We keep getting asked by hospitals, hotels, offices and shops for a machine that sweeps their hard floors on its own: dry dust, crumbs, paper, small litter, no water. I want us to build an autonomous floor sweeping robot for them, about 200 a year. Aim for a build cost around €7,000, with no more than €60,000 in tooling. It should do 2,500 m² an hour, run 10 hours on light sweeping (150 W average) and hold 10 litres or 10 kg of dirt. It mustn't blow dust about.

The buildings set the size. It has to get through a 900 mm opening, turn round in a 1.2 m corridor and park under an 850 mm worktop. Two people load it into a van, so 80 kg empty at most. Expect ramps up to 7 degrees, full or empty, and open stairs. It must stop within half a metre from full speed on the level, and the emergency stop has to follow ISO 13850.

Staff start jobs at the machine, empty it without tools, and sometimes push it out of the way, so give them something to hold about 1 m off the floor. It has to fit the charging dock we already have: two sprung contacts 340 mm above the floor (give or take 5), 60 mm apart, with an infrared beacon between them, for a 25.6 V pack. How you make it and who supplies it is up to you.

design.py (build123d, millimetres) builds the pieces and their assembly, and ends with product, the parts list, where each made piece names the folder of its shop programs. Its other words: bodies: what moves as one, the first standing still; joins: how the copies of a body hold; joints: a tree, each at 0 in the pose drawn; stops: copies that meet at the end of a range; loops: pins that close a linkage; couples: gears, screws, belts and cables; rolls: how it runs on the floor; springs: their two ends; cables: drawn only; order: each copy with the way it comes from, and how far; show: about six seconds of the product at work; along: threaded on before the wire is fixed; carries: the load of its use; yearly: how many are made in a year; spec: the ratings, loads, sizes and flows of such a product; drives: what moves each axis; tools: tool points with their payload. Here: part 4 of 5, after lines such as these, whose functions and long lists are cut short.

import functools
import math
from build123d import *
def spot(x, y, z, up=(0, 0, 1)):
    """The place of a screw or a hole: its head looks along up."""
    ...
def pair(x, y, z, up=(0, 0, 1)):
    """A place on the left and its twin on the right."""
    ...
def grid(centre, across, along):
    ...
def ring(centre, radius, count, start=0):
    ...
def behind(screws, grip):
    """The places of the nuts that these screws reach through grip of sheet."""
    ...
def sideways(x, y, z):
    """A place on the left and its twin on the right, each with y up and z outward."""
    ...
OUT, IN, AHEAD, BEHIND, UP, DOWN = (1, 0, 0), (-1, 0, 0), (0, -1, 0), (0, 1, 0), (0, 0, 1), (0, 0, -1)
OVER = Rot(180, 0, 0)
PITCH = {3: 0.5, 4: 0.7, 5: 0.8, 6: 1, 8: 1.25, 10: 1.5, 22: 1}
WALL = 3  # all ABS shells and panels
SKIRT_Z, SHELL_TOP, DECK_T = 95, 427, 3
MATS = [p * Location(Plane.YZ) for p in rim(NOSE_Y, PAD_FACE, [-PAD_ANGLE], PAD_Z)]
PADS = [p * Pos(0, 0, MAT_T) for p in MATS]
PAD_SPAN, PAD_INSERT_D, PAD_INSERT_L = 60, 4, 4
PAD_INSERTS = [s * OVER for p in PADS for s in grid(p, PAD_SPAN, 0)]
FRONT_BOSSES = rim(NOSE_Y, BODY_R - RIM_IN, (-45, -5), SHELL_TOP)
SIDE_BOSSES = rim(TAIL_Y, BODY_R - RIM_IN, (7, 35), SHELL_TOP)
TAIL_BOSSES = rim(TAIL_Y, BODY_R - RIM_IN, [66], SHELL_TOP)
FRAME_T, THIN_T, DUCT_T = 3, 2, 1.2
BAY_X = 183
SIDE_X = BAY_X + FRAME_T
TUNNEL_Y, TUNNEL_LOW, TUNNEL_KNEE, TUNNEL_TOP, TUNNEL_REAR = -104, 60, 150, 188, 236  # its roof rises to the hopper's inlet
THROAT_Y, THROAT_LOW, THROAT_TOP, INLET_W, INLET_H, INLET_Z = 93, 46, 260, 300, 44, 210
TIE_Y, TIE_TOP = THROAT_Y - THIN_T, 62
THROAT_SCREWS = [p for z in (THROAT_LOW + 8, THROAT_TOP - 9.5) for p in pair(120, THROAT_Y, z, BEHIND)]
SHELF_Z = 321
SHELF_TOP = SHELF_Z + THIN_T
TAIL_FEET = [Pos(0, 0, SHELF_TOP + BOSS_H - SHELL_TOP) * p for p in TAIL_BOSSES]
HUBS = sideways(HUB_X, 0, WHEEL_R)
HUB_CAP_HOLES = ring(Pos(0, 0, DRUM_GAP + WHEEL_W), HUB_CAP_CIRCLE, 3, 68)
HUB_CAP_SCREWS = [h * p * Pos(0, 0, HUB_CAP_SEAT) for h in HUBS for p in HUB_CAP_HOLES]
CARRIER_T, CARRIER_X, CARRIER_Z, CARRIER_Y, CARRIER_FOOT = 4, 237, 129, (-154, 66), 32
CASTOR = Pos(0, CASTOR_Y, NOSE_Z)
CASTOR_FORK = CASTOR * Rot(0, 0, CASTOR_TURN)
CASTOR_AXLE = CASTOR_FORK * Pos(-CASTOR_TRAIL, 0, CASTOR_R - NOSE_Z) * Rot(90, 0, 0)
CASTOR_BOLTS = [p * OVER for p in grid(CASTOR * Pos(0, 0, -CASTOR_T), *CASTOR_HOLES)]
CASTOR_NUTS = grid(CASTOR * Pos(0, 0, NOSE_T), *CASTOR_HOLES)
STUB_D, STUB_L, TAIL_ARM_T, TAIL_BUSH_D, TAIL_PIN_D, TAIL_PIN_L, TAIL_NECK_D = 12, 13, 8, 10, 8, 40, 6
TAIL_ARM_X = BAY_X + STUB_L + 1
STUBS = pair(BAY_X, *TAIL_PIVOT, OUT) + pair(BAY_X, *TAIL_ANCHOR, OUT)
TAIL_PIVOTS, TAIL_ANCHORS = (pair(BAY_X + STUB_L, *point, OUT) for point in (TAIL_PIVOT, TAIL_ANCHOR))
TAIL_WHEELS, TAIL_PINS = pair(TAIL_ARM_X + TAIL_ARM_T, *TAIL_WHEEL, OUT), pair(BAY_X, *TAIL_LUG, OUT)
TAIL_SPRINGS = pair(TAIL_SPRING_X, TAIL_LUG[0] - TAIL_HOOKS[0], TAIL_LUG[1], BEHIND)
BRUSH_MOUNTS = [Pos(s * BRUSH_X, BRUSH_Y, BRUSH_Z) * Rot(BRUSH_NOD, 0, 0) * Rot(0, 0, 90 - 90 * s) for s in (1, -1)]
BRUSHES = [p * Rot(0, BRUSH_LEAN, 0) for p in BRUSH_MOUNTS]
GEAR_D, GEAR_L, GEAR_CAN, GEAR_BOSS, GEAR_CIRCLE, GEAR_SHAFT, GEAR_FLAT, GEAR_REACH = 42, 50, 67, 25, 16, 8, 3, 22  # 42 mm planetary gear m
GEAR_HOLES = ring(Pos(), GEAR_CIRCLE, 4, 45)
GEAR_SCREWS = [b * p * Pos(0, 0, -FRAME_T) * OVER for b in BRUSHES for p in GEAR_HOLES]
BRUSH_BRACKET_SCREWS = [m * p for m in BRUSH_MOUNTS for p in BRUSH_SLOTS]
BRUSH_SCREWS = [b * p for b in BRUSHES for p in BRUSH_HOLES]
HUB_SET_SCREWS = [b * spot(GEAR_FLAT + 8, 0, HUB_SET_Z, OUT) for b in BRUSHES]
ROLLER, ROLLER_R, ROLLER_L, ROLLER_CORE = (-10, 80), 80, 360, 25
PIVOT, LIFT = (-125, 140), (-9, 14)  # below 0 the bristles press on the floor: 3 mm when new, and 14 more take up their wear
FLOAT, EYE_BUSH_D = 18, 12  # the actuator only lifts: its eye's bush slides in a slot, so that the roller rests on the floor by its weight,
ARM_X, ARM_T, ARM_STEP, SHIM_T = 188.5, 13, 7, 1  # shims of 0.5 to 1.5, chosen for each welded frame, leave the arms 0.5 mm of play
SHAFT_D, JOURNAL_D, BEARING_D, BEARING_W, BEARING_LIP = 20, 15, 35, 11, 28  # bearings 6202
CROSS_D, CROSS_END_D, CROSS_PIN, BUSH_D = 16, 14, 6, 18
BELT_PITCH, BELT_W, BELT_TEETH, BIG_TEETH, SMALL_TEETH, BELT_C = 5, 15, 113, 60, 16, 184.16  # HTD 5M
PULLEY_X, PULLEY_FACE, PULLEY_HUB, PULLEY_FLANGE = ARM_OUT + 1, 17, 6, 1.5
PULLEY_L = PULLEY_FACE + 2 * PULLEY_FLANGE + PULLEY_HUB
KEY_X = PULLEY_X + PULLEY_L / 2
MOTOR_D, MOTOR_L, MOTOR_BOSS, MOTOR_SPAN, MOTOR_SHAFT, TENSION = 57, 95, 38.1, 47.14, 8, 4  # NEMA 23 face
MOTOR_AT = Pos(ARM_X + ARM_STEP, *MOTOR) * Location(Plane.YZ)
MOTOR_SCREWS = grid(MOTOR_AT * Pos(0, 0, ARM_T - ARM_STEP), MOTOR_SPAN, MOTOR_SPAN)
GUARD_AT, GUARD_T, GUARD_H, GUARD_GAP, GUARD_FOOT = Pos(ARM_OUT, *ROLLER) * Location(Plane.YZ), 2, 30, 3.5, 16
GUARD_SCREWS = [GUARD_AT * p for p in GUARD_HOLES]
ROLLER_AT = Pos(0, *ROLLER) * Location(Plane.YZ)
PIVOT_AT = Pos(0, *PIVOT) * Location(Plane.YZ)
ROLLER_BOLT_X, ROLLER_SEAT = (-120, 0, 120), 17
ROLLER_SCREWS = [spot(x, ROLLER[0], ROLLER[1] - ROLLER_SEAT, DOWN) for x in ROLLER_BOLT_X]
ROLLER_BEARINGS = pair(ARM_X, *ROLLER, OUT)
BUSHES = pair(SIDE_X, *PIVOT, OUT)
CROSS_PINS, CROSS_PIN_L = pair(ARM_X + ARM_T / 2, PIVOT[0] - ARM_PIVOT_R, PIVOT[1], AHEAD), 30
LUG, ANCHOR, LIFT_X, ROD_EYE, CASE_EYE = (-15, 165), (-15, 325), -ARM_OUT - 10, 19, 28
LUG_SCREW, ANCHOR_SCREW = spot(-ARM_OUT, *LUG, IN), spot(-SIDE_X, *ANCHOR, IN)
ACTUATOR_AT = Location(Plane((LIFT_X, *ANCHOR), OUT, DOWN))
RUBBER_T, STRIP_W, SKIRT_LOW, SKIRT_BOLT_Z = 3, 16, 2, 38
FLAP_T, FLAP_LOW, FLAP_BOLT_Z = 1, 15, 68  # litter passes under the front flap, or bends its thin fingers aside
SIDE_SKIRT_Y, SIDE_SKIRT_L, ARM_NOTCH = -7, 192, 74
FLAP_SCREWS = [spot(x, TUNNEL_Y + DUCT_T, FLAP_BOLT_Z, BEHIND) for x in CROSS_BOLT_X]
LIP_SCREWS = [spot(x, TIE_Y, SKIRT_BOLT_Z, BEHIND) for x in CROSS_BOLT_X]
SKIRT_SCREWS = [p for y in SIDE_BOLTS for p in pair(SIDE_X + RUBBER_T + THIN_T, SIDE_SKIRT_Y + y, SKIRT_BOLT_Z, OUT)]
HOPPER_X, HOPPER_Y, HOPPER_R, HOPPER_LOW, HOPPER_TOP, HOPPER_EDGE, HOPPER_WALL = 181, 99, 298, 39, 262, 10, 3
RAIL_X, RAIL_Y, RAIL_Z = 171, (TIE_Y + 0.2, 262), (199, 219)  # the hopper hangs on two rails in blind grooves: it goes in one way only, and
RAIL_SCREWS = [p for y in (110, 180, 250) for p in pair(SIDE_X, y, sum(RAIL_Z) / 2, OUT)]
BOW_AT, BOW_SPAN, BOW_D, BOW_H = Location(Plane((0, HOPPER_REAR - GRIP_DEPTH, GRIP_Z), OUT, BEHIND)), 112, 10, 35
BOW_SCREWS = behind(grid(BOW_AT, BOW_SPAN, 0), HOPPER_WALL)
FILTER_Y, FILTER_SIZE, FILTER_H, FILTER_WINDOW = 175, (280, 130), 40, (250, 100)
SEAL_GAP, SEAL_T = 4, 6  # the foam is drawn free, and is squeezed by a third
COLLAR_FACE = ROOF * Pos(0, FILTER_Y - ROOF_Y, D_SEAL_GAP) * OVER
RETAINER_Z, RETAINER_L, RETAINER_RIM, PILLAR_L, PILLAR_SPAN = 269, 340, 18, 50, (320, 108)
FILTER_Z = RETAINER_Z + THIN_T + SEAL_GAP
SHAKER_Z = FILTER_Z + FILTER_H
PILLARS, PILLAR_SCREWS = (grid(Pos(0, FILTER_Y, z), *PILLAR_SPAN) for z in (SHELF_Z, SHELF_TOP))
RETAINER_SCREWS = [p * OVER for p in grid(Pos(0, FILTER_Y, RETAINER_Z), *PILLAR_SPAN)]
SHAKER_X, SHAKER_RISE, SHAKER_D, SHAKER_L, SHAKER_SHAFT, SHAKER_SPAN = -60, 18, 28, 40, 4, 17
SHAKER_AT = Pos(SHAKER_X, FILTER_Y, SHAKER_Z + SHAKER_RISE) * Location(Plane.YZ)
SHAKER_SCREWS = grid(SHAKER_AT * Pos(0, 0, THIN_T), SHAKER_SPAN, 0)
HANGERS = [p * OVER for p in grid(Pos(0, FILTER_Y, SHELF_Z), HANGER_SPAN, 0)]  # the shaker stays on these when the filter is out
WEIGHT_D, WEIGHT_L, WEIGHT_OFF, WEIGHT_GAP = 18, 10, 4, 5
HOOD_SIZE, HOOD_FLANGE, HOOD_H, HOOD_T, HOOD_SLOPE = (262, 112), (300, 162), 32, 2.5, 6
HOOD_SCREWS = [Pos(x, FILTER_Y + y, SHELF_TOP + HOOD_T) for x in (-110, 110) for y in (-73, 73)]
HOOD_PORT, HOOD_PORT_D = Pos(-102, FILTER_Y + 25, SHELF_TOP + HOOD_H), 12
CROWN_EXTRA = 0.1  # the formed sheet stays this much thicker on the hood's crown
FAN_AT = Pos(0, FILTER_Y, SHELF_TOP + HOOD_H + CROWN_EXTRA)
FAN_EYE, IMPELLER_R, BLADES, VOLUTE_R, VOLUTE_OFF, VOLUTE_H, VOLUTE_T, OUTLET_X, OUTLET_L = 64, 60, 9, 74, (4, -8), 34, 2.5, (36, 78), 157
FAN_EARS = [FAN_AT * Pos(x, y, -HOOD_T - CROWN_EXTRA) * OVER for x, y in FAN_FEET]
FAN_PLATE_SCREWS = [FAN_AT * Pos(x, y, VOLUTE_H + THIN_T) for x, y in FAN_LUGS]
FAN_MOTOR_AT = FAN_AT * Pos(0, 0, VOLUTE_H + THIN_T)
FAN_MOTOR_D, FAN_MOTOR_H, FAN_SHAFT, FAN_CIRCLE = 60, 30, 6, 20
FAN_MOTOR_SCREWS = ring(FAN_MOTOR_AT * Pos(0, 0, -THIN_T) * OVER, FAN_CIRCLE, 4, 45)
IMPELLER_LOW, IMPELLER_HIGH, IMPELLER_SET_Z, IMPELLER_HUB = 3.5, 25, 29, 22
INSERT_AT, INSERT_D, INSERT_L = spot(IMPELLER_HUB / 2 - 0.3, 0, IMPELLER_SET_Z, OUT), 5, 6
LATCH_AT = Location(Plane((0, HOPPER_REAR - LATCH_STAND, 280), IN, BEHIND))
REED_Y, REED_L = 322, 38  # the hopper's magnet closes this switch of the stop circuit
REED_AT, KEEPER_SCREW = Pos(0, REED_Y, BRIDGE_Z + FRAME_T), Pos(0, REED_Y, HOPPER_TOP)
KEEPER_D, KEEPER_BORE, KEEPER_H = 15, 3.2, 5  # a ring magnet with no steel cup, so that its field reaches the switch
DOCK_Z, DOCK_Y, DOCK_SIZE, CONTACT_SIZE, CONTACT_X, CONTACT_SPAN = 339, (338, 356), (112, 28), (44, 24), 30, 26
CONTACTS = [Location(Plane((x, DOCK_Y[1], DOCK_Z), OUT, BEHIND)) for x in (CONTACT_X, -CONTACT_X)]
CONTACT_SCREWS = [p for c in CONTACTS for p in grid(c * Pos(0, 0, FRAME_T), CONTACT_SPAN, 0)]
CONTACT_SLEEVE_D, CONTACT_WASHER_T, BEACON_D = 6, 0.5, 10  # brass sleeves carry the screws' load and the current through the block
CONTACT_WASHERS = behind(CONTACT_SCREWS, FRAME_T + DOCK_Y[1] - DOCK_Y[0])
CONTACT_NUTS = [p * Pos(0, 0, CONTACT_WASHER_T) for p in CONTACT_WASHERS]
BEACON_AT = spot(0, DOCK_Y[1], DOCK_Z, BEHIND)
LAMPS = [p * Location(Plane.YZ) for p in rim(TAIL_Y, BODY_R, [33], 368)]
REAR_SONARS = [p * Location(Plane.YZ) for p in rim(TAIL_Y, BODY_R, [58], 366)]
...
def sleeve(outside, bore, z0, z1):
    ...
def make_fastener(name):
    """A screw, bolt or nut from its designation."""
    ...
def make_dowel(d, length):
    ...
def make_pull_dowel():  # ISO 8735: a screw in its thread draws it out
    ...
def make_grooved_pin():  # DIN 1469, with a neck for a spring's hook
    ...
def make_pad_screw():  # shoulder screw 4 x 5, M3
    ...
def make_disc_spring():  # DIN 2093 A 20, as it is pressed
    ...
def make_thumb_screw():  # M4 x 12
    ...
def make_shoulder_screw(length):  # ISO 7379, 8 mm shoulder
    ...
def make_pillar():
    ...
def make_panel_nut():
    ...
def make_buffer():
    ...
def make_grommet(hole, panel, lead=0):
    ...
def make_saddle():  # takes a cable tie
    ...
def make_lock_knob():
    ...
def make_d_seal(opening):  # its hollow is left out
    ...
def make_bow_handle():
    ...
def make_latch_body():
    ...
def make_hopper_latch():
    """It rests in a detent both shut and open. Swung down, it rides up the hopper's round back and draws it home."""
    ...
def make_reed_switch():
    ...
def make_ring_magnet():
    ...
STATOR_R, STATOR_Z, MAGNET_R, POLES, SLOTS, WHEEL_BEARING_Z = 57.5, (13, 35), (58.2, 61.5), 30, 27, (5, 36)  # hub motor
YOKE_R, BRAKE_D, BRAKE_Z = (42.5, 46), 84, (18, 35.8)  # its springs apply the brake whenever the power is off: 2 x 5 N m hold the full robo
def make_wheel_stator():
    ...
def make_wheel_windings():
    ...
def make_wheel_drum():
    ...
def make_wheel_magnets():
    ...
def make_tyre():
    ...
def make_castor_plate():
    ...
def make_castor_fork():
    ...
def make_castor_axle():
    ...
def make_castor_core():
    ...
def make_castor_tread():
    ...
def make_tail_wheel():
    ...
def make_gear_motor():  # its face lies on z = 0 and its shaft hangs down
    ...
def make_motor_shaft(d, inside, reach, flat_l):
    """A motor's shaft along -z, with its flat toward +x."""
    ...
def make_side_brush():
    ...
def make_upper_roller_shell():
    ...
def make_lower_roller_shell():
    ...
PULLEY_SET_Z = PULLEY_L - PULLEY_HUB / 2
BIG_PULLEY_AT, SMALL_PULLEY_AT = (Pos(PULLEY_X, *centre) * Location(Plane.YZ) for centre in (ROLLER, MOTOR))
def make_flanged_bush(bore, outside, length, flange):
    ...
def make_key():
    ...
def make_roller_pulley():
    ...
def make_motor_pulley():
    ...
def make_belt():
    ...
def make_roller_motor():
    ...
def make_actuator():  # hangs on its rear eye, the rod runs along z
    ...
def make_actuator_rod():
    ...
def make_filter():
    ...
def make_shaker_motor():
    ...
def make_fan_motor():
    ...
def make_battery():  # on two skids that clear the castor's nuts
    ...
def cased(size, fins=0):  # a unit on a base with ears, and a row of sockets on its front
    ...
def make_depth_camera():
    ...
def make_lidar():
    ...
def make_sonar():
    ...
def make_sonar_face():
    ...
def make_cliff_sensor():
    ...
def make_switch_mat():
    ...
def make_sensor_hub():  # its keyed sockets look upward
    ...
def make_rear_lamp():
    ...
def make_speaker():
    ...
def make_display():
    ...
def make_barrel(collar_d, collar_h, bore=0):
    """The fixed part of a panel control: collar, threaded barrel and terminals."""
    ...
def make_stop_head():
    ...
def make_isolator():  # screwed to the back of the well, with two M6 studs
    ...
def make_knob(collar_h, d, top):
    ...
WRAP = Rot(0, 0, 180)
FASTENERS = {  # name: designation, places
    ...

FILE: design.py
    "Hub cap screw, nylon patch": ("ISO7380 M4x10", HUB_CAP_SCREWS),  # liquid thread lock would crack the ABS cap
    "Castor bolt, thread lock": ("ISO4017 M8x16", CASTOR_BOLTS),
    "Castor nut": ("ISO4032 M8", CASTOR_NUTS),
    "Gear motor screw, thread lock": ("ISO7380 M4x10", GEAR_SCREWS),
    "Brush bracket screw": ("ISO7380 M6x12", BRUSH_BRACKET_SCREWS),
    "Brush bracket nut": ("CLINCH M6", behind(BRUSH_BRACKET_SCREWS, 2 * FRAME_T)),
    "Brush screw, nylon patch": ("ISO7380 M5x16", BRUSH_SCREWS),
    "Hub set screw, thread lock": ("ISO4026 M6x8", HUB_SET_SCREWS),
    "Roller screw, nylon patch": ("ISO4762 M6x35", ROLLER_SCREWS),
    "Roller motor screw, thread lock": ("ISO7380 M5x12", MOTOR_SCREWS),
    "Roller pulley set screw, thread lock": ("ISO4026 M4x16", [BIG_PULLEY_AT * spot(JOURNAL_D / 2 + 16, 0, PULLEY_SET_Z, OUT)]),
    "Motor pulley set screw, thread lock": ("ISO4026 M4x5", [SMALL_PULLEY_AT * spot(3 * MOTOR_SHAFT / 8 + 5, 0, PULLEY_SET_Z, OUT)]),
    "Guard screw": ("ISO7380 M4x10", GUARD_SCREWS),
    "Anchor nut": ("ISO10511 M6", [ANCHOR_SCREW * Pos(0, 0, -FRAME_T) * OVER]),
    "Front skirt screw, thread lock": ("ISO7380 M3x6", FLAP_SCREWS),
    "Lip screw, thread lock": ("ISO7380 M3x10", LIP_SCREWS),
    "Throat nut": ("CLINCH M4", behind(THROAT_SCREWS[:2], THIN_T + FRAME_T) + behind(THROAT_SCREWS[2:], THIN_T + DUCT_T)),
    "Rail screw": ("ISO7380 M5x12", RAIL_SCREWS),
    "Bow screw, nylon patch": ("ISO7380 M5x12", BOW_SCREWS),
    "Hopper magnet screw, nylon patch": ("ISO7380 M3x12", [KEEPER_SCREW]),
    "Hopper magnet nut": ("ISO4032 M3", behind([KEEPER_SCREW], HOPPER_WALL + KEEPER_H)),
    "Hopper switch nut": ("ISO4032 M8", [REED_AT]),
    "Hanger nut": ("ISO10511 M6", behind(HANGERS, THIN_T)),
    "Side skirt screw, thread lock": ("ISO7380 M3x8", SKIRT_SCREWS),
    "Pillar screw": ("ISO7380 M4x10", PILLAR_SCREWS),
    "Shaker screw, thread lock": ("ISO7380 M3x6", SHAKER_SCREWS),
    "Weight set screw, thread lock": ("ISO4026 M3x10", [SHAKER_AT * spot(0, -3 * SHAKER_SHAFT / 8 - 10, WEIGHT_GAP + WEIGHT_L / 2, AHEAD)]),
    "Hood screw": ("ISO7380 M4x8", HOOD_SCREWS),
    "Hood nut": ("CLINCH M4", behind(HOOD_SCREWS, HOOD_T + THIN_T)),
    "Fan housing screw": ("TAPPING 3.5x13", FAN_EARS),
    "Fan plate screw": ("TAPPING 3.5x13", FAN_PLATE_SCREWS),
    "Fan motor screw, thread lock": ("ISO7380 M4x8", FAN_MOTOR_SCREWS),
    "Impeller set screw, thread lock": ("ISO4026 M4x8", [FAN_AT * spot(3 * FAN_SHAFT / 8 + 8, 0, IMPELLER_SET_Z, OUT)]),
    "Latch nut": ("CLINCH M6", behind([LATCH_AT], FRAME_T)),
    "Contact screw": ("ISO10642 M3x30", CONTACT_SCREWS),
    "Contact nut": ("ISO10511 M3", CONTACT_NUTS),
    "Battery screw": ("ISO4762 M6x12", BATTERY_SCREWS),
    "Tray screw": ("ISO7380 M5x10", TRAY_SCREWS),
    "Tray nut": ("CLINCH M5", behind(TRAY_SCREWS, 2 * FRAME_T)),
    "Tray slot screw, thread lock": ("ISO7380 M4x8", TRAY_SLOTS),
    "Board screw": ("ISO7380 M3x6", BOARD_SCREWS),
    "Unit screw, thread lock": ("ISO7380 M3x6", UNIT_SCREWS),
    "Chin camera screw": ("ISO7380 M3x6", CHIN_CAMERA_SCREWS),
    "Camera bracket screw": ("ISO7380 M4x8", CAMERA_BRACKET_SCREWS),
    "Cliff sensor screw": ("ISO7380 M3x6", CLIFF_SCREWS),
    "Cliff bracket screw, thread lock": ("ISO7380 M3x6", CLIFF_FOOT_SCREWS),
    "Isolator screw": ("ISO7380 M4x10", ISOLATOR_SCREWS),
    "Lidar screw": ("ISO7380 M3x8", LIDAR_SCREWS),
    "Cradle screw": ("ISO10642 M4x10", CRADLE_SCREWS),
    "Saddle screw": ("ISO10642 M4x10", SADDLE_SCREWS),
    "Cradle nut": ("CLINCH M4", behind(CRADLE_SCREWS, DECK_T + LIDAR_SEAL_T + THIN_T)),
    "Post screw": ("ISO7380 M4x12", POST_SCREWS),
    "Post nut": ("CLINCH M4", behind(POST_SCREWS, POST_FLANGE_T + DECK_T + FRAME_T)),
    "Duct screw": ("ISO7380 M3x6", DUCT_SCREWS),
    "Head bolt": ("ISO4762 M8x16", HEAD_BOLTS),
    "Head wall screw": ("ISO7380 M4x12", FLOOR_SCREWS),
    "Rib screw": ("ISO7380 M5x10", RIB_SCREWS),
    "Channel screw": ("ISO7380 M5x10", CHANNEL_SCREWS),
    "Rib nut": ("CLINCH M5", [r * p for r in RIBS for p in behind(RIB_FEET + RIB_HEADS, 2 * FRAME_T)]),
    "Lid screw": ("ISO7380 M4x10", LID_SCREWS),
    "Lid nut": ("CLINCH M4", behind(CHANNEL_LID_SCREWS, LID_T + FRAME_T)),
    "Step screw": ("ISO7380 M4x10", STEP_SCREWS),
    "Head camera screw": ("ISO7380 M3x6", HEAD_CAMERA_SCREWS),
    "Computer screw": ("ISO7380 M3x6", HEAD_UNIT_SCREWS),
    "Speaker screw": ("ISO7380 M3x6", SPEAKER_SCREWS),
    "Stop bar screw": ("ISO7380 M5x12", STOP_BAR_SCREWS),
    "Hinge bolt": ("ISO4762 M10x140", [HINGE_BOLT]),
    "Bar end screw": ("ISO7380 M6x12", BAR_END_SCREWS),
    "Bezel screw": ("TAPPING 3.5x13", BEZEL_SCREWS),
    "Display screw, thread lock": ("ISO7380 M4x10", DISPLAY_SCREWS),
}
BOSSES = FRONT_BOSSES + SIDE_BOSSES + TAIL_BOSSES + TAIL_FEET + LID_BOSSES + FLOOR_BOSSES + STEP_BOSSES
SIDE_SKIRTS = sideways(SIDE_X, SIDE_SKIRT_Y, SKIRT_BOLT_Z)
FLAP_AT, LIP_AT = (Location(Plane((0, y, z), OUT, AHEAD)) for y, z in ((TUNNEL_Y, FLAP_BOLT_Z), (TIE_Y - FRAME_T, SKIRT_BOLT_Z)))
CONTROLS = [STOP_AT, SELECTOR_AT, RESET_AT]
PANEL_NUTS = [p * Pos(0, 0, -LID_T) * OVER for p in CONTROLS] + [SOCKET_AT * Pos(0, 0, -WELL_T) * OVER]
SQUEEZE = (SEAL_T - SEAL_GAP) / 2


def each(places, piece):
    return [place * piece for place in places]


def fitted(name):
    designation, places = FASTENERS[name]
    return each(places, make_fastener(designation))


if __name__ == "__main__":
    assembly = Compound(
        children=[
            make_left_side_plate(),  # Left side plate-1
            make_right_side_plate(),  # Right side plate-1
            make_nose_plate(),  # Nose plate-1
            make_tunnel(),  # Tunnel-1
            make_throat_plate(),  # Throat plate-1
            *each(THROAT_SCREWS, make_thumb_screw()),  # Throat screw
            make_filter_shelf(),  # Filter shelf-1
            make_rear_tie(),  # Rear tie-1
            make_latch_bridge(),  # Latch bridge-1
            *each(STUBS, make_tail_wheel_stub()),  # Tail wheel stub
            *each([Pos(TAIL_ARM_X, 0), Pos(-TAIL_ARM_X - TAIL_ARM_T, 0)], make_tail_arm()),  # Tail arm
            *each([p * Pos(0, 0, 1) * OVER for p in TAIL_PIVOTS], make_flanged_bush(8, TAIL_BUSH_D, TAIL_ARM_T + 1, 15)),  # Tail arm bush
            *each(TAIL_PIVOTS, make_shoulder_screw(10)),  # Tail arm screw
            *each(TAIL_PINS, make_grooved_pin()),  # Tail spring pin
            *each(TAIL_ANCHORS, make_shoulder_screw(30)),  # Tail spring anchor
            *each(TAIL_SPRINGS, make_tail_spring()),  # Tail spring
            *each(TAIL_WHEELS, make_tail_wheel()),  # Tail wheel
            *each(TAIL_WHEELS, make_shoulder_screw(20)),  # Tail wheel screw
            make_front_shell(),  # Front shell-1
            make_left_panel(),  # Left panel-1
            make_right_panel(),  # Right panel-1
            make_tail_panel(),  # Tail panel-1
            *each(BOSSES, make_shell_boss()),  # Shell boss
            *each(BROW_BOSSES, make_brow_boss()),  # Brow boss
            *each(PADS, make_corner_pad()),  # Corner pad
            *each(MATS, make_switch_mat()),  # Bump switch
            *each(PAD_INSERTS, make_pad_screw()),  # Pad screw
            *each(PAD_INSERTS, sleeve(PAD_INSERT_D, 3, -PAD_INSERT_L, 0)),  # Pad insert
            CHIN_PANE * make_chin_window(),  # Chin window-1
            SONAR_AT * make_sonar_bezel(),  # Sonar bezel-1
            *each(SONARS + REAR_SONARS, make_sonar()),  # Ultrasonic sensor
            *each(SONARS + REAR_SONARS, make_sonar_face()),  # Ultrasonic face
            *each(LAMPS, make_rear_lamp()),  # Rear lamp
            DOOR_AT * make_service_flap(),  # Service flap-1
            DOOR_AT * make_service_well(),  # Service well-1
            *each(DOOR_PINS, make_dowel(3, 12)),  # Flap pin
            *each([DOOR_AT * Pos(0, MAGNET_Y, z) for z in (-WALL, -WALL - 3.3)], make_dowel(6, 3)),  # Flap magnet
            ISOLATOR_AT * make_isolator(),  # Isolator switch-1
            ISOLATOR_AT * make_knob(ISOLATOR_COLLAR[1], 30, 24),  # Isolator knob-1
            SOCKET_AT * make_barrel(*SOCKET_COLLAR, 16),  # Charge socket-1
            *each(PANEL_NUTS, make_panel_nut()),  # Panel nut
            make_left_side_bracket(),  # Left side bracket-1
            make_right_side_bracket(),  # Right side bracket-1
            make_deck(),  # Deck-1
            make_lidar_cradle(),  # Lidar cradle-1
            LIDAR_AT * make_lidar(),  # Lidar-1
            CRADLE_AT * Pos(0, 0, -DECK_T - LIDAR_SEAL_T) * make_lidar_seal(),  # Lidar seal-1
            *each(behind(SADDLE_SCREWS, DECK_T), make_saddle()),  # Cable saddle
            *each(POSTS, make_post()),  # Post
            DUCT_AT * make_duct_foot(),  # Duct foot-1
            DUCT_AT * Pos(0, 0, THIN_T) * make_cable_duct(),  # Cable duct-1
            *each(DUCT_PORTS + [CHANNEL_PORT], make_grommet(DUCT_PORT_D, DECK_T)),  # Loom grommet
            *each([Pos(0, 0, CARRIER_Z) * Rot(0, a, 0) for a in (0, 180)], make_wheel_carrier()),  # Wheel carrier
            *each(HUBS, make_axle_block()),  # Axle block
            *each(HUBS, make_axle_cap()),  # Axle cap
            *each(HUBS, make_wheel_stator()),  # Wheel motor stator
            *each(HUBS, make_wheel_windings()),  # Wheel motor windings
            *each(HUBS, sleeve(BRAKE_D, 20, *BRAKE_Z)),  # Wheel brake
            *each(HUBS, sleeve(BRAKE_D - 2, 44, BRAKE_Z[1] + 0.2, BRAKE_Z[1] + 3.2)),  # Wheel brake disc
            *each([h * Pos(0, 0, z) for h in HUBS for z in WHEEL_BEARING_Z], sleeve(37, 20.06, 0, 9)),  # Wheel motor bearing
            *each(HUBS, make_wheel_drum()),  # Wheel motor rotor
            *each(HUBS, make_wheel_magnets()),  # Wheel motor magnets
            *each(HUBS, make_tyre()),  # Tyre
            *each(HUBS, make_hub_cap()),  # Hub cap
            CASTOR * make_castor_plate(),  # Castor plate-1
            CASTOR_FORK * make_castor_fork(),  # Castor fork-1
            CASTOR_AXLE * make_castor_axle(),  # Castor axle-1
            CASTOR_AXLE * make_castor_core(),  # Castor wheel-1
            *each([CASTOR_AXLE, CASTOR_AXLE * OVER], make_castor_tread()),  # Castor tread
            *each(BRUSH_MOUNTS, make_brush_bracket()),  # Brush bracket
            *each(BRUSHES, make_gear_motor()),  # Brush gear motor
            *each(BRUSHES, make_motor_shaft(GEAR_SHAFT, 8, GEAR_REACH, 16)),  # Brush motor shaft
            *each(BRUSHES, make_brush_hub()),  # Brush hub
            *each(BRUSHES, make_brush_cup()),  # Brush cup
            *each(BRUSHES, make_side_brush()),  # Side brush
            *each(BUSHES, make_flanged_bush(CROSS_D, BUSH_D, 12, 24)),  # Pivot bush
            *each(pair(ARM_X - SHIM_T - 0.25, *PIVOT, OUT), sleeve(22, CROSS_D + 0.1, 0, SHIM_T)),  # Pivot shim
            PIVOT_AT * make_cross_shaft(),  # Cross shaft-1
            make_drive_arm(),  # Drive arm-1
            make_lift_arm(),  # Lift arm-1
            *each(CROSS_PINS, make_pull_dowel()),  # Cross pin
            *each(ROLLER_BEARINGS, sleeve(BEARING_D, 21.5, 0, BEARING_W)),  # Roller bearing outer ring
            *each(ROLLER_BEARINGS, sleeve(21.4, JOURNAL_D, 0, BEARING_W)),  # Roller bearing inner ring
            ROLLER_AT * make_roller_shaft(),  # Roller shaft-1
            ROLLER_AT * make_upper_roller_shell(),  # Tapped roller brush shell-1
            ROLLER_AT * WRAP * make_lower_roller_shell(),  # Plain roller brush shell-1
            ROLLER_AT * Pos(0, 0, KEY_X) * make_key(),  # Key-1
            BIG_PULLEY_AT * make_roller_pulley(),  # Roller pulley-1
            SMALL_PULLEY_AT * make_motor_pulley(),  # Motor pulley-1
            BIG_PULLEY_AT * Pos(0, 0, PULLEY_FLANGE + (PULLEY_FACE - BELT_W) / 2) * make_belt(),  # Belt-1

            GUARD_AT * make_belt_guard(),  # Belt guard-1
            MOTOR_AT * make_roller_motor(),  # Roller motor-1
            MOTOR_AT * OVER * make_motor_shaft(MOTOR_SHAFT, 20, PULLEY_X + PULLEY_L - ARM_X - ARM_STEP, 20),  # Roller motor shaft-1
            ACTUATOR_AT * make_actuator(),  # Lift actuator-1
            ACTUATOR_AT * make_actuator_rod(),  # Lift actuator rod-1
            spot(LIFT_X, *LUG, OUT) * sleeve(EYE_BUSH_D, 8.1, -ROD_EYE / 2, ROD_EYE / 2),  # Lift actuator bush-1
            ANCHOR_SCREW * make_lift_spacer(),  # Lift spacer-1
            ANCHOR_SCREW * make_shoulder_screw(40),  # Anchor screw-1
            LUG_SCREW * make_shoulder_screw(20),  # Lug screw-1
            FLAP_AT * make_front_flap(),  # Front flap-1
            LIP_AT * make_cross_skirt(),  # Cross skirt-1
            *each(SIDE_SKIRTS, make_side_skirt()),  # Side skirt
            *each([FLAP_AT * Pos(0, 0, FLAP_T), LIP_AT * Pos(0, 0, RUBBER_T)], make_cross_strip()),  # Cross strip
            *each([p * Pos(0, 0, RUBBER_T) for p in SIDE_SKIRTS], make_side_strip()),  # Side strip
            make_hopper(),  # Hopper-1
            BOW_AT * make_bow_handle(),  # Hopper handle-1
            KEEPER_SCREW * Pos(0, 0, -HOPPER_WALL) * OVER * make_ring_magnet(),  # Hopper magnet-1
            REED_AT * make_reed_switch(),  # Hopper switch-1
            *each([Pos(RAIL_X, 0), Pos(-BAY_X, 0)], make_hopper_rail()),  # Hopper rail
            Location(Plane((0, THROAT_Y, INLET_Z), OUT, BEHIND)) * make_d_seal((INLET_W, INLET_H)),  # Inlet seal-1
            COLLAR_FACE * make_d_seal(FILTER_WINDOW),  # Hopper seal-1
            make_seal_collar(),  # Seal collar-1
            Pos(0, FILTER_Y, RETAINER_Z) * make_filter_retainer(),  # Filter retainer-1
            *each([Pos(0, FILTER_Y, z - SEAL_GAP - SQUEEZE) for z in (FILTER_Z, SHELF_Z)], make_filter_seal()),  # Filter seal
            Pos(0, FILTER_Y, FILTER_Z) * make_filter(),  # Filter-1
            *each(PILLARS, make_pillar()),  # Pillar
            *each(RETAINER_SCREWS, make_thumb_screw()),  # Retainer screw
            Pos(0, FILTER_Y, SHAKER_Z) * make_shaker_frame(),  # Shaker frame-1
            *each(HANGERS, make_shoulder_screw(10)),  # Shaker hanger
            SHAKER_AT * make_shaker_motor(),  # Shaker motor-1
            SHAKER_AT * Rot(0, 0, -90) * OVER * make_motor_shaft(SHAKER_SHAFT, 10, 16, 12),  # Shaker motor shaft-1
            SHAKER_AT * Pos(0, 0, WEIGHT_GAP) * make_shaker_weight(),  # Shaker weight-1
            Pos(0, FILTER_Y, SHELF_TOP) * make_filter_hood(),  # Filter hood-1
            HOOD_PORT * Pos(0, 0, CROWN_EXTRA) * make_grommet(HOOD_PORT_D, HOOD_T + CROWN_EXTRA, 4),  # Hood grommet-1
            FAN_AT * make_fan_housing(),  # Fan housing-1
            FAN_AT * Pos(0, 0, VOLUTE_H) * make_fan_plate(),  # Fan plate-1
            FAN_MOTOR_AT * make_fan_motor(),  # Fan motor-1
            FAN_MOTOR_AT * make_motor_shaft(FAN_SHAFT, 15, 21, 18),  # Fan motor shaft-1
            FAN_AT * make_impeller(),  # Impeller-1
            FAN_AT * INSERT_AT * sleeve(INSERT_D, 4, -INSERT_L, 0),  # Impeller insert-1
            LATCH_AT * make_hopper_latch(),  # Hopper latch-1
            LATCH_AT * make_latch_body(),  # Latch body-1
            make_dock_block(),  # Dock block-1
            *each(CONTACTS, make_dock_contact()),  # Dock contact
            *each(CONTACT_WASHERS, sleeve(CONTACT_SLEEVE_D, 3.2, DOCK_Y[0] - DOCK_Y[1], 0)),  # Contact sleeve
            *each(CONTACT_WASHERS, sleeve(7, 3.2, 0, CONTACT_WASHER_T)),  # Contact washer
            BEACON_AT * OVER * make_dowel(BEACON_D, 22),  # Dock beacon receiver-1
            BATTERY_AT * make_battery(),  # Battery-1
            make_electronics_tray(),  # Electronics tray-1
            *each([Pos(0, y) for y in TRAY_BOLT_Y], make_tray_bracket()),  # Tray bracket
            *each([Pos(x, y, TRAY_Z) for x, y in TRAY_PORTS], make_grommet(PORT_D, FRAME_T)),  # Grommet
            *each(STANDOFFS, sleeve(4.2, 3, 0, BOARD_RISE + FRAME_T)),  # Standoff
            CONTROL_AT * make_control_board(),  # Control board-1
            POWER_AT * make_power_board(),  # Power board-1
            SERVO_AT * cased(SERVO_SIZE, 13),  # Wheel servo driver-1
            DRIVER_AT * cased(DRIVER_SIZE, 8),  # Roller motor driver-1
            CONTACTOR_AT * cased(CONTACTOR_SIZE),  # Contactor-1
            FUSE_AT * cased(FUSE_SIZE),  # Main fuse-1
            *each(DIODES, cased(FUSE_SIZE)),  # Charge diode
            IO_AT * make_sensor_hub(),  # Sensor hub-1
            make_camera_bracket(),  # Camera bracket-1
            CHIN_CAMERA * make_depth_camera(),  # Depth camera-1
            HEAD_CAMERA * make_depth_camera(),  # Depth camera-2
            *each(CLIFFS, make_cliff_sensor()),  # Cliff sensor
            *each(NOSE_CLIFF_FEET, make_nose_cliff_bracket()),  # Nose cliff bracket
            *each(SIDE_CLIFF_FEET, make_side_cliff_bracket()),  # Side cliff bracket
            make_head_floor(),  # Head floor-1
            *each(RIBS, make_head_rib()),  # Head rib
            make_handle_channel(),  # Handle channel-1
            make_head_wall(),  # Head wall-1
            make_head_front(),  # Head front-1
            *each(LAPS, make_lap_strip()),  # Lap strip
            HEAD_PANE * make_head_window(),  # Head window-1
            make_step_plate(),  # Step plate-1
            make_lid(),  # Lid-1
            COMPUTER_AT * cased(COMPUTER_SIZE, 16),  # Computer-1
            RADIO_AT * cased(RADIO_SIZE),  # Radio-1
            SPEAKER_AT * make_speaker(),  # Speaker-1
            STOP_AT * make_barrel(*STOP_COLLAR, 14.2),  # Emergency stop body-1
            STOP_AT * make_stop_head(),  # Emergency stop button-1
            SELECTOR_AT * make_barrel(*SELECTOR_COLLAR, 14.2),  # Selector switch-1
            SELECTOR_AT * make_knob(SELECTOR_COLLAR[1], 27, 24),  # Selector knob-1
            RESET_AT * make_barrel(*RESET_COLLAR),  # Reset button-1
            *each([p * OVER for p in BUFFERS], make_buffer()),  # Handle buffer
            spot(0, *STOP_BAR, OUT) * make_stop_bar(),  # Stop bar-1
            make_handle_arm(),  # Handle arm-1
            spot(0, *HINGE, OUT) * make_hinge_sleeve(),  # Hinge sleeve-1
            spot(0, *LOCK_SEAT, IN) * make_lock_sleeve(),  # Lock sleeve-1
            LOCK_AT * make_lock_bolt(),  # Lock bolt-1
            LOCK_PIN_AT * make_dowel(LOCK_PIN_D, 18),  # Lock pin-1
            LOCK_SPRING_AT * make_lock_spring(),  # Lock spring-1
            LOCK_AT * Pos(0, 0, LOCK_L) * make_lock_knob(),  # Lock knob-1
            HINGE_PORT * make_grommet(HINGE_PORT_D, WALL),  # Hinge plug-1
            TUBE_PORT * make_grommet(TUBE_PORT_D, TUBE_T),  # Handle grommet-1
            *each([Pos(TUBE_W / 2, 0, 0), Pos(-TUBE_W / 2 - FRAME_T, 0, 0)], make_handle_cheek()),  # Handle cheek
            spot(0, *BAR, OUT) * make_handlebar(),  # Handlebar-1
            *each(pair(GRIP_X, *BAR, OUT), make_grip()),  # Grip
            *each(BAR_ENDS, make_bar_plug()),  # Bar plug
            *each(BAR_ENDS, make_bar_end()),  # Bar end
            *each(HINGE_BUSHES, make_hinge_bush()),  # Hinge bush
            HINGE_WASHER * sleeve(20, 10.5, 0, WASHER_T),  # Hinge washer-1
            HINGE_NUT * make_fastener("CLINCH M10"),  # Hinge nut-1
            *each(DISCS, make_disc_spring()),  # Disc spring
            SCREEN * make_screen_back(),  # Screen back-1
            SCREEN * make_display(),  # Touch screen-1
            SCREEN * make_screen_bezel(),  # Screen bezel-1
            *fitted("Seam screw"),  # Seam screw
            *fitted("Panel screw"),  # Panel screw
            *fitted("Side bracket nut"),  # Side bracket nut
            *fitted("Deck screw"),  # Deck screw
            *fitted("Tail screw"),  # Tail screw
            *fitted("Bracket screw"),  # Bracket screw
            *fitted("Bracket nut"),  # Bracket nut
            *fitted("Carrier screw"),  # Carrier screw
            *fitted("Carrier nut"),  # Carrier nut
            *fitted("Block screw, thread lock"),  # Block screw, thread lock
            *fitted("Axle screw, thread lock"),  # Axle screw, thread lock
            *fitted("Hub cap screw, nylon patch"),  # Hub cap screw, nylon patch
            *fitted("Castor bolt, thread lock"),  # Castor bolt, thread lock
            *fitted("Castor nut"),  # Castor nut
            *fitted("Gear motor screw, thread lock"),  # Gear motor screw, thread lock
            *fitted("Brush bracket screw"),  # Brush bracket screw
            *fitted("Brush bracket nut"),  # Brush bracket nut
            *fitted("Brush screw, nylon patch"),  # Brush screw, nylon patch
            *fitted("Hub set screw, thread lock"),  # Hub set screw, thread lock
            *fitted("Roller screw, nylon patch"),  # Roller screw, nylon patch
            *fitted("Roller motor screw, thread lock"),  # Roller motor screw, thread lock
            *fitted("Roller pulley set screw, thread lock"),  # Roller pulley set screw, thread lock
            *fitted("Motor pulley set screw, thread lock"),  # Motor pulley set screw, thread lock
            *fitted("Guard screw"),  # Guard screw
            *fitted("Anchor nut"),  # Anchor nut
            *fitted("Front skirt screw, thread lock"),  # Front skirt screw, thread lock
            *fitted("Lip screw, thread lock"),  # Lip screw, thread lock
            *fitted("Throat nut"),  # Throat nut
            *fitted("Rail screw"),  # Rail screw
            *fitted("Bow screw, nylon patch"),  # Bow screw, nylon patch
            *fitted("Hopper magnet screw, nylon patch"),  # Hopper magnet screw, nylon patch
            *fitted("Hopper magnet nut"),  # Hopper magnet nut
            *fitted("Hopper switch nut"),  # Hopper switch nut
            *fitted("Hanger nut"),  # Hanger nut
            *fitted("Side skirt screw, thread lock"),  # Side skirt screw, thread lock
            *fitted("Pillar screw"),  # Pillar screw
            *fitted("Shaker screw, thread lock"),  # Shaker screw, thread lock
            *fitted("Weight set screw, thread lock"),  # Weight set screw, thread lock
            *fitted("Hood screw"),  # Hood screw
            *fitted("Hood nut"),  # Hood nut
            *fitted("Fan housing screw"),  # Fan housing screw
            *fitted("Fan plate screw"),  # Fan plate screw
            *fitted("Fan motor screw, thread lock"),  # Fan motor screw, thread lock
            *fitted("Impeller set screw, thread lock"),  # Impeller set screw, thread lock
            *fitted("Latch nut"),  # Latch nut
            *fitted("Contact screw"),  # Contact screw
            *fitted("Contact nut"),  # Contact nut
            *fitted("Battery screw"),  # Battery screw
            *fitted("Tray screw"),  # Tray screw
            *fitted("Tray nut"),  # Tray nut
            *fitted("Tray slot screw, thread lock"),  # Tray slot screw, thread lock
            *fitted("Board screw"),  # Board screw
            *fitted("Unit screw, thread lock"),  # Unit screw, thread lock
            *fitted("Chin camera screw"),  # Chin camera screw
            *fitted("Camera bracket screw"),  # Camera bracket screw
            *fitted("Cliff sensor screw"),  # Cliff sensor screw
            *fitted("Cliff bracket screw, thread lock"),  # Cliff bracket screw, thread lock
            *fitted("Isolator screw"),  # Isolator screw
            *fitted("Lidar screw"),  # Lidar screw
            *fitted("Cradle screw"),  # Cradle screw
            *fitted("Saddle screw"),  # Saddle screw
            *fitted("Cradle nut"),  # Cradle nut
            *fitted("Post screw"),  # Post screw
            *fitted("Post nut"),  # Post nut
            *fitted("Duct screw"),  # Duct screw
            *fitted("Head bolt"),  # Head bolt
            *fitted("Head wall screw"),  # Head wall screw
            *fitted("Rib screw"),  # Rib screw
            *fitted("Channel screw"),  # Channel screw
            *fitted("Rib nut"),  # Rib nut
            *fitted("Lid screw"),  # Lid screw
            *fitted("Lid nut"),  # Lid nut
            *fitted("Step screw"),  # Step screw
            *fitted("Head camera screw"),  # Head camera screw
            *fitted("Computer screw"),  # Computer screw
            *fitted("Speaker screw"),  # Speaker screw
            *fitted("Stop bar screw"),  # Stop bar screw
            *fitted("Hinge bolt"),  # Hinge bolt
            *fitted("Bar end screw"),  # Bar end screw
            *fitted("Bezel screw"),  # Bezel screw
            *fitted("Display screw, thread lock"),  # Display screw, thread lock
        ]
    )


# ======== product

STEEL, S355, C45, STAINLESS, ACETAL = "mild steel S235", "structural steel S355", "steel C45", "stainless steel 304", "acetal (POM)"
SHEET_ALU, BAR_ALU, TUBE_ALU = "aluminium 5052-H32", "aluminium 6061-T6", "aluminium 6063-T6"
WHITE, GREY, BLACK, FRAME_PAINT = "#f1f1ee paint", "#cfd1d4 paint", "#111113 paint", "#2b2c2f paint"
MADE = {  # material, finish: pieces
    (STEEL, FRAME_PAINT): ["Left side plate", "Right side plate", "Tunnel", "Filter shelf", "Rear tie", "Tail wheel stub", "Wheel carrier", "Brush bracket"],
    (S355, FRAME_PAINT): ["Nose plate"],
    (STAINLESS, FRAME_PAINT): ["Latch bridge"],
    (STEEL, "zinc steel"): ["Cross strip", "Side strip"],
    (C45, "zinc steel"): ["Axle cap"],
    (C45, "blackened steel"): ["Roller shaft", "Cross shaft"],
    ("stainless steel 303", "steel"): ["Stop bar", "Lock bolt"],
    ("spring steel", "zinc steel"): ["Tail spring", "Lock spring"],
    (SHEET_ALU, "aluminium"): ["Left side bracket", "Right side bracket", "Electronics tray", "Head rib", "Filter retainer", "Shaker frame", "Fan plate", "Camera bracket", "Tray bracket", "Throat plate"],
    (SHEET_ALU, BLACK): ["Deck", "Duct foot", "Head floor", "Belt guard", "Lidar cradle", "Tail arm", "Nose cliff bracket", "Side cliff bracket"],
    (SHEET_ALU, GREY): ["Lid", "Step plate", "Handle channel"],
    (SHEET_ALU, WHITE): ["Handle cheek", "Screen back"],
    (TUBE_ALU, WHITE): ["Handle arm", "Hinge sleeve", "Lock sleeve", "Handlebar"],
    (TUBE_ALU, BLACK): ["Cable duct"],
    (BAR_ALU, "aluminium"): ["Shell boss", "Brow boss", "Axle block", "Drive arm", "Lift arm", "Lift spacer", "Bar plug"],
    (BAR_ALU, BLACK): ["Post", "Brush hub", "Bar end"],
    ("brass C360", "brass"): ["Shaker weight"],
    ("brass C260", "nickel"): ["Dock contact"],
    ("ABS", WHITE): ["Front shell", "Left panel", "Right panel", "Tail panel", "Head front", "Head wall"],
    ("ABS", "white plastic"): ["Lap strip"],
    ("ABS", "#f1f1ee plastic"): ["Screen bezel"],
    ("ABS", "#2a2a2c plastic"): ["Filter hood", "Hub cap", "Fan housing"],
    ("PA12", WHITE): ["Sonar bezel", "Service flap"],
    ("PA12", "#2a2a2c plastic"): ["Service well", "Impeller", "Dock block", "Seal collar"],
    (ACETAL, "#18181a plastic"): ["Corner pad", "Brush cup", "Hinge bush", "Hopper rail"],
    ("acrylic", "#0c0c0e clear"): ["Chin window", "Head window"],
    ("HDPE", "#3a3c40 plastic"): ["Hopper"],
    ("rubber EPDM", "black rubber"): ["Front flap", "Cross skirt", "Side skirt", "Grip", "Lidar seal"],
    ("foam", "#303030 rubber"): ["Filter seal"],
    ("FR4", "green plastic"): ["Control board", "Power board"],
}


def tapped(places, m, depth, male=False):
    return [{"male": male, "d": m, "pitch": PITCH[m], "from": list(p.position), "to": list((p * Pos(0, 0, -depth)).position)} for p in places]


def bought(name, material, finish, grams, threads=(), **more):
    return {"bought": name, "material": material, "finish": finish, "grams": grams, **({"threads": threads} if threads else {}), **more}


HUB_MOTOR = "brushless hub servo motor 6.5 inch, 24 V, 150 W, 6 N m, 16 N m peak, spring-applied brake 5 N m, 24 V, 11 W, 4096 pulse encoder, sealed ball bearings, solid tyre"
SWIVEL_CASTOR = "twin swivel castor, top plate 77 x 67, 75 x 44 polyurethane, 100 kg"
GEAR_MOTOR = "planetary gear motor 42 mm, 24 V, 110 rpm, 2.7 N m, suppressed"
ROLLER_MOTOR = "brushless motor 57 mm, NEMA 23, 24 V, 125 W, 0.4 N m, 3000 rpm, Hall sensors"
ACTUATOR = "electric linear actuator 24 V, 200 N, 10 mm/s, stroke 45, slotted eye with a sliding bush, self-locking, end switches and potentiometer"
SHAKER_MOTOR = "dc motor 28 mm, 24 V, 10 W, 0.03 N m, 3000 rpm, suppressed"
FAN_MOTOR = "flat brushless fan motor 60 mm with its driver and Hall sensors, 24 V, 80 W, 0.1 N m, 8000 rpm"
SONAR = "ultrasonic range sensor 22 mm, 40 kHz, 5 V"
E_STOP = "emergency stop button 22 mm, stainless body, twist release, 2 NC"
SELECTOR = "selector switch 22 mm, 2 positions with detent, 1 NO"
ISOLATOR = "battery isolator switch 48 x 48 with detent, 48 V, 100 A, two M6 studs"
STOP_LOCK = "stop lock with four spring detents, M6 stud, thread lock"
BARREL = tapped([Pos(0, 0, -0.5)], BUTTON_D, 15.5, True)
SHOULDER = tapped([Pos()], 6, 11, True)
AXLE_SCREW = bought("shoulder screw 8 x 20, M6, ISO 7379, 12.9, thread lock", "alloy steel 12.9", "blackened steel", 15, SHOULDER)
SHORT_SHOULDER = bought("shoulder screw 8 x 10, M6, ISO 7379, 12.9, thread lock", "alloy steel 12.9", "blackened steel", 11, SHOULDER)
THUMB_SCREW = bought("knurled thumb screw M4 x 12, low, head 16 x 3.5", "stainless steel 303", "steel", 6.3, tapped([Pos()], 4, 12, True))
D_SEAL = "frame of self-adhesive hollow D strip 9 x 8, EPDM sponge, 50 N a metre at 2 mm"
BOUGHT = {
    "Wheel motor stator": bought(HUB_MOTOR, "steel", "steel", 800),
    "Wheel motor windings": bought(HUB_MOTOR, "copper", "copper", 330),
    "Wheel brake": bought(HUB_MOTOR, "steel and copper", "blackened steel", 410),
    "Wheel brake disc": bought(HUB_MOTOR, "steel and friction lining", "steel", 40),
    "Wheel motor bearing": bought(HUB_MOTOR, "bearing steel", "steel", 37),
    "Wheel motor rotor": bought(HUB_MOTOR, "aluminium and steel", "#202022 paint", 850, tapped(HUB_CAP_HOLES, 4, 9)),
    "Wheel motor magnets": bought(HUB_MOTOR, "neodymium", "nickel", 190),
    "Tyre": bought(HUB_MOTOR, "rubber", "#2b2a29 rubber", 310),
    "Castor plate": bought(SWIVEL_CASTOR, "steel", "blackened steel", 160),
    "Castor fork": bought(SWIVEL_CASTOR, "steel", "#1c1c1e paint", 230),
    "Castor axle": bought(SWIVEL_CASTOR, "steel", "zinc steel", 27),
    "Castor wheel": bought(SWIVEL_CASTOR, "nylon", "#4a4f58 plastic", 100),
    "Castor tread": bought(SWIVEL_CASTOR, "polyurethane", "#c8621c plastic", 48),
    "Brush gear motor": bought(GEAR_MOTOR, "steel and zinc", "zinc steel", 690, tapped([p * OVER for p in GEAR_HOLES], 4, 8)),
    "Brush motor shaft": bought(GEAR_MOTOR, "steel C45", "steel", 12),
    "Side brush": bought("side brush 320, tufted nylon bristles on a three-hole disc", "nylon bristles", "#141416 plastic", 190),
    "Tapped roller brush shell": bought("roller brush half shell 160 x 360, tufted nylon bristles, M6 inserts", "nylon bristles", "#26262a plastic", 380,
                                        tapped([spot(0, SHAFT_D / 2, x, AHEAD) for x in ROLLER_BOLT_X], 6, ROLLER_CORE - SHAFT_D / 2 - 3)),
    "Plain roller brush shell": bought("roller brush half shell 160 x 360, tufted nylon bristles, counterbored", "nylon bristles", "#26262a plastic", 370),
    "Pivot bush": bought("flanged plain bush 16 x 18 x 12, flange 24, plastic", "filled pa6 with solid lubricant", "dark grey plastic", 1.2),
    "Roller bearing outer ring": {"bought": "BEARING 6202 2RS"},
    "Roller bearing inner ring": {"bought": "BEARING 6202 2RS"},
    "Cross pin": bought("dowel pin with extraction thread ISO 8735 6 x 30, m6", "hardened steel", "steel", 6),
    "Pivot shim": bought("shim ring DIN 988 16 x 22 x 1", "steel", "steel", 1.4),
    "Tail arm bush": bought("flanged plain bush 8 x 10 x 9, flange 15, plastic", "filled pa6 with solid lubricant", "dark grey plastic", 0.5),
    "Tail arm screw": SHORT_SHOULDER,
    "Tail spring pin": bought("grooved pin with neck DIN 1469 8 x 40", "steel", "zinc steel", 15),
    "Tail spring anchor": bought("shoulder screw 8 x 30, M6, ISO 7379, 12.9, thread lock", "alloy steel 12.9", "blackened steel", 19, SHOULDER),
    "Shaker hanger": SHORT_SHOULDER,
    "Throat screw": THUMB_SCREW,
    "Inlet seal": bought(f"{D_SEAL}, round an opening of 300 x 44", "foam", "#303030 rubber", 14),
    "Hopper seal": bought(f"{D_SEAL}, round an opening of 250 x 100", "foam", "#303030 rubber", 14),
    "Hopper handle": bought("bow handle 112 x 35, bar 10, M5", "aluminium", "black paint", 32, tapped(grid(OVER, BOW_SPAN, 0), 5, 12)),
    "Hopper latch": bought(STOP_LOCK, "zinc", "black paint", 34),
    "Latch body": bought(STOP_LOCK, "zinc and steel", "black paint", 19, tapped([Pos()], 6, 9, True)),
    "Hopper magnet": bought("ring magnet 15 x 3.2 x 5, N42, magnetised along its axis", "neodymium", "nickel", 6.3),
    "Hopper switch": bought("reed switch M8 x 38, 1 NO, 200 V, 0.5 A", "stainless steel", "steel", 9, tapped([Pos(0, 0, REED_L - FRAME_T - 1)], 8, REED_L, True)),
    "Bump switch": bought("pressure switch mat 76 x 80 x 2, self-adhesive, 1 NO, 24 V, closes at 15 N", "rubber", "black rubber", 13),
    "Pad screw": bought("shoulder screw 4 x 5, M3, nylon patch", "stainless steel 303", "steel", 1.5, tapped([Pos()], 3, PAD_INSERT_L, True)),
    "Contact sleeve": bought("spacer sleeve 6 x 3.2 x 18, brass", "brass", "nickel", 3.1),
    "Contact washer": {"bought": "ISO7089 M3"},
    "Dock beacon receiver": bought("infrared receiver 10 mm for the dock's beacon, 5 V", "plastic", "#200808 plastic", 4),
    "Sensor hub": bought("sensor hub with 14 inputs, CAN, 12 V, 2 W", "plastic", "grey plastic", 70),
    "Cable saddle": bought("cable tie saddle 18 x 10 with an M4 thread", "pa6", "black plastic", 1.3, tapped([Pos(0, 0, 7)], 4, 7)),
    "Lock pin": {"bought": "ISO2338 3x18"},
    "Lock knob": bought("mushroom knob 25 with an M6 x 10 stud", "pa6 and steel", "black plastic", 9, tapped([Pos()], 6, 10, True)),
    "Hinge nut": bought("self-clinching lock nut M10, hole 14", "steel", "zinc steel", 11, tapped([Pos(0, 0, 8)], 10, 8.9)),
    "Hinge plug": bought("blind rubber grommet for a 30 mm hole, 3 mm panel", "rubber", "white rubber", 6, flexible=True),
    "Flap pin": {"bought": "ISO2338 3x12"},
    "Flap magnet": {"bought": "MAGNET 6x3"},
    "Handle buffer": {"bought": "FOOT 20x10"},
    "Standoff": {"bought": "STANDOFF M3x10"},
    "Hinge washer": {"bought": "ISO7089 M10"},
    "Disc spring": bought("disc spring DIN 2093 A 20 x 10.2 x 1.1, 1270 N when pressed 0.28", "spring steel 51CrV4", "blackened steel", 2),
    "Retainer screw": THUMB_SCREW,
    "Tail wheel": bought("solid wheel 50 x 19, bore 8, plain bearing, rubber, 40 kg", "rubber and nylon", "#2b2a29 rubber", 38),
    "Pad insert": {"bought": "INSERT M3x4"},
    "Impeller insert": {"bought": "INSERT M4x6"},
    "Key": bought("feather key 5 x 5 x 20, round ends", "steel C45", "bright steel", 3.7),
    "Roller pulley": bought("timing pulley HTD 5M with a short hub, 60 teeth, bore 15, keyway", "aluminium 6061", "aluminium", 385, tapped([spot(25, 0, PULLEY_SET_Z, OUT)], 4, 25 - JOURNAL_D / 2)),
    "Motor pulley": bought("timing pulley HTD 5M with a short hub, 16 teeth, bore 8", "aluminium 6061", "aluminium", 22, tapped([spot(8.5, 0, PULLEY_SET_Z, OUT)], 4, 4.5)),
    "Belt": bought("timing belt HTD 5M, 15 wide, endless, 565 long, 113 teeth", "rubber", "black rubber", 28, flexible=True),
    "Roller motor": bought(ROLLER_MOTOR, "steel and aluminium", "black paint", 1000, tapped(grid(Pos(), MOTOR_SPAN, MOTOR_SPAN), 5, ARM_STEP)),
    "Roller motor shaft": bought(ROLLER_MOTOR, "steel C45", "steel", 20),
    "Lift actuator": bought(ACTUATOR, "aluminium and zinc", "aluminium", 340),
    "Lift actuator rod": bought(ACTUATOR, "stainless steel", "chrome", 70),
    "Lift actuator bush": bought(ACTUATOR, "sintered bronze", "bronze", 8),
    "Anchor screw": bought("shoulder screw 8 x 40, M6, ISO 7379, 12.9", "alloy steel 12.9", "blackened steel", 23, SHOULDER),
    "Lug screw": AXLE_SCREW,
    "Tail wheel screw": AXLE_SCREW,
    "Filter": bought("pleated panel filter 280 x 130 x 40, polyester", "polyester and pp", "#e8e2c8 plastic", 260),
    "Pillar": bought("hexagon standoff M4 x 50, female-female, 7 across flats, brass", "brass", "brass", 15, tapped([Pos(), spot(0, 0, -PILLAR_L, DOWN)], 4, 12)),
    "Shaker motor": bought(SHAKER_MOTOR, "steel", "zinc steel", 85, tapped(grid(Pos(), SHAKER_SPAN, 0), 3, 5)),
    "Shaker motor shaft": bought(SHAKER_MOTOR, "steel C45", "steel", 3),
    "Fan motor": bought(FAN_MOTOR, "steel and aluminium", "black paint", 350, tapped(ring(OVER, FAN_CIRCLE, 4, 45), 4, 8)),
    "Fan motor shaft": bought(FAN_MOTOR, "steel C45", "steel", 8),
    "Battery": bought("LiFePO4 battery pack 25.6 V, 60 Ah, with protection board and thermistor, charge port and CAN gauge", "cells in a steel case", "#23406e paint", 13000, tapped(grid(OVER, *BATTERY_FEET), 6, 12)),
    "Grommet": bought("rubber grommet for a 25 mm hole, 25 x 19, 3 mm panel", "rubber", "black rubber", 3, flexible=True),
    "Handle grommet": bought("rubber grommet for a 20 mm hole, 20 x 15, 2 mm panel", "rubber", "black rubber", 2, flexible=True),
    "Loom grommet": bought("rubber grommet for a 35 mm hole, 35 x 28, 3 mm panel", "rubber", "black rubber", 5.7, flexible=True),
    "Hood grommet": bought("split membrane grommet for a 12 mm hole and a 4 mm lead, 2.5 mm panel", "rubber", "black rubber", 1, flexible=True),
    "Wheel servo driver": bought("dual hub servo driver 24 V, 2 x 15 A, 30 A peak, two brake outputs, CAN", "aluminium", "black paint", 430),
    "Roller motor driver": bought("brushless motor driver 24 V, 15 A", "aluminium", "black paint", 180),
    "Contactor": bought("dc contactor 24 V coil, 80 A", "plastic and copper", "grey plastic", 150),
    "Main fuse": bought("MIDI fuse 40 A, 58 V, in its holder", "plastic and copper", "black plastic", 45),
    "Charge diode": bought("ideal diode module 60 V with a 20 A fuse and a status output, in its holder", "plastic and copper", "black plastic", 45),
    "Depth camera": bought("stereo depth camera 90 x 25, USB 3, 5 V", "aluminium and glass", "#202428 paint", 72, tapped(grid(OVER, CAMERA_SPAN, 0), 3, 4)),
    "Lidar": bought("lidar scanner 2D, 270 degrees, 25 m, 12 V, Ethernet", "plastic and aluminium", "#0c0c0e plastic", 170, tapped(grid(OVER, LIDAR_SPAN, LIDAR_SPAN), 3, 8)),
    "Ultrasonic sensor": bought(SONAR, "plastic", "#a9abad plastic", 9),
    "Ultrasonic face": bought(SONAR, "aluminium", WHITE, 2),
    "Cliff sensor": bought("infrared cliff sensor 5 V", "plastic", "black plastic", 10, tapped(grid(OVER, CLIFF_SPAN, 0), 3, 7)),
    "Rear lamp": bought("LED marker lamp 24 V, 1 W, self-adhesive", "polycarbonate", "#d9d9f5 plastic", 10),
    "Computer": bought("fanless computer with inertial sensor, 12 V, 25 W", "aluminium", "#33363b paint", 1100),
    "Radio": bought("radio module 4G and Wi-Fi with antennas, USB, 5 V", "plastic", "black plastic", 110),
    "Speaker": bought("speaker 52 mm, 4 ohm, 3 W", "steel and paper", "black paint", 65),
    "Touch screen": bought("touch display 10.1 inch, 12 V, 8 W, VESA 75", "glass and steel", "#10161f paint", 850, tapped([p * Pos(0, 0, FRAME_T - BEZEL_T) * OVER for p in VESA_HOLES], 4, 9)),
    "Emergency stop body": bought(E_STOP, "stainless steel", "chrome", 60, BARREL),
    "Emergency stop button": bought(E_STOP, "aluminium", "#ee3524 plastic", 22),
    "Selector switch": bought(SELECTOR, "stainless steel", "chrome", 50, BARREL),
    "Selector knob": bought(SELECTOR, "pa6", "#1c1c20 plastic", 9),
    "Reset button": bought("flush push button 22 mm, momentary, 1 NO", "aluminium", "#34363c paint", 30, BARREL),
    "Isolator switch": bought(ISOLATOR, "pa6 and copper", "black plastic", 125, tapped([p * Pos(0, 0, -WELL_T) for p in ISOLATOR_HOLES], 4, 10)),
    "Isolator knob": bought(ISOLATOR, "pa6", "red plastic", 11),
    "Charge socket": bought("panel socket 22 mm, keyed, 4 poles, 20 A", "zinc and brass", "nickel", 40, BARREL),
    "Panel nut": bought("panel nut M22 x 1, 26 across flats", "brass", "nickel", 5, tapped([Pos(0, 0, 3)], BUTTON_D, 3)),
}
PIECES = {name: {"folder": name.lower().replace(" ", "_"), "material": material, "finish": finish} for (material, finish), names in MADE.items() for name in names}

PIECES |= BOUGHT | {name: {"bought": designation} for name, (designation, _) in FASTENERS.items()}
for name in ("Post screw", "Duct screw", "Deck screw", "Cradle screw", "Saddle screw", "Hub cap screw, nylon patch"):
    PIECES[name]["finish"] = "blackened steel"
PIECES["Latch nut"] |= {"material": "hardened stainless steel", "finish": "steel"}  # the kind that is made for stainless sheet


def copies(name, *numbers):
    return [f"{name}-{n}" for n in numbers or range(1, len(FASTENERS[name][1]) + 1)]


def first(*names):
    return [f"{name}-1" for name in names]


def put(what, way, travel=60, **more):
    return {"put": [what] if isinstance(what, str) else what, "from": list(way), "travel": travel, **more}


def axis_of(place):
    return [round(v, 4) + 0.0 for v in Plane(place).z_dir]


def along(name, places, travel, numbers=None):
    """Steps that bring copies in, each along its own axis."""
    ways = {}
    for n, place in enumerate(places, 1):
        if not numbers or n in numbers:
            ways.setdefault(tuple(axis_of(place)), []).append(f"{name}-{n}")
    return [put(names, way, travel) for way, names in ways.items()]


def screw_in(name, *numbers, travel=0):
    designation, places = FASTENERS[name]
    return along(name, places, travel or float((designation.split("x") + [12])[1]) + 4, numbers)


def thread_in(name, *path, **more):
    """A piece that goes in by several moves, which are listed from its place outward."""
    return {"put": [name], "path": path, **more}


def group(name, *steps):
    return {"group": name, "steps": [s for step in steps for s in (step if isinstance(step, list) else [step])]}


def start(*names):
    return {"put": list(names)}


def hinge(name, on, moves, place, **more):
    return {"name": name, "type": "hinge", "on": on, "moves": moves, "at": list(place.position), "axis": axis_of(place), **more}


def joined(how, one, *others):
    return [[other, one, how] for other in others]


def clinched(name, left, right=None):
    """Clinch nuts are pressed into one sheet, or into a left and a right one."""
    return [[copy, right if right and place.position.X < 0 else left, "press"] for copy, place in zip(copies(name), FASTENERS[name][1])]


SIDES = ((1, "left", OUT), (2, "right", IN))
SIDE_PLATES, WELDED = first("Left side plate", "Right side plate"), first("Nose plate", "Tunnel", "Rear tie", "Filter shelf", "Latch bridge")
FRAME_NUTS = ["Carrier nut", "Brush bracket nut", "Bracket nut", "Post nut"]
BODIES = {"chassis": ["Left side plate-1"]}
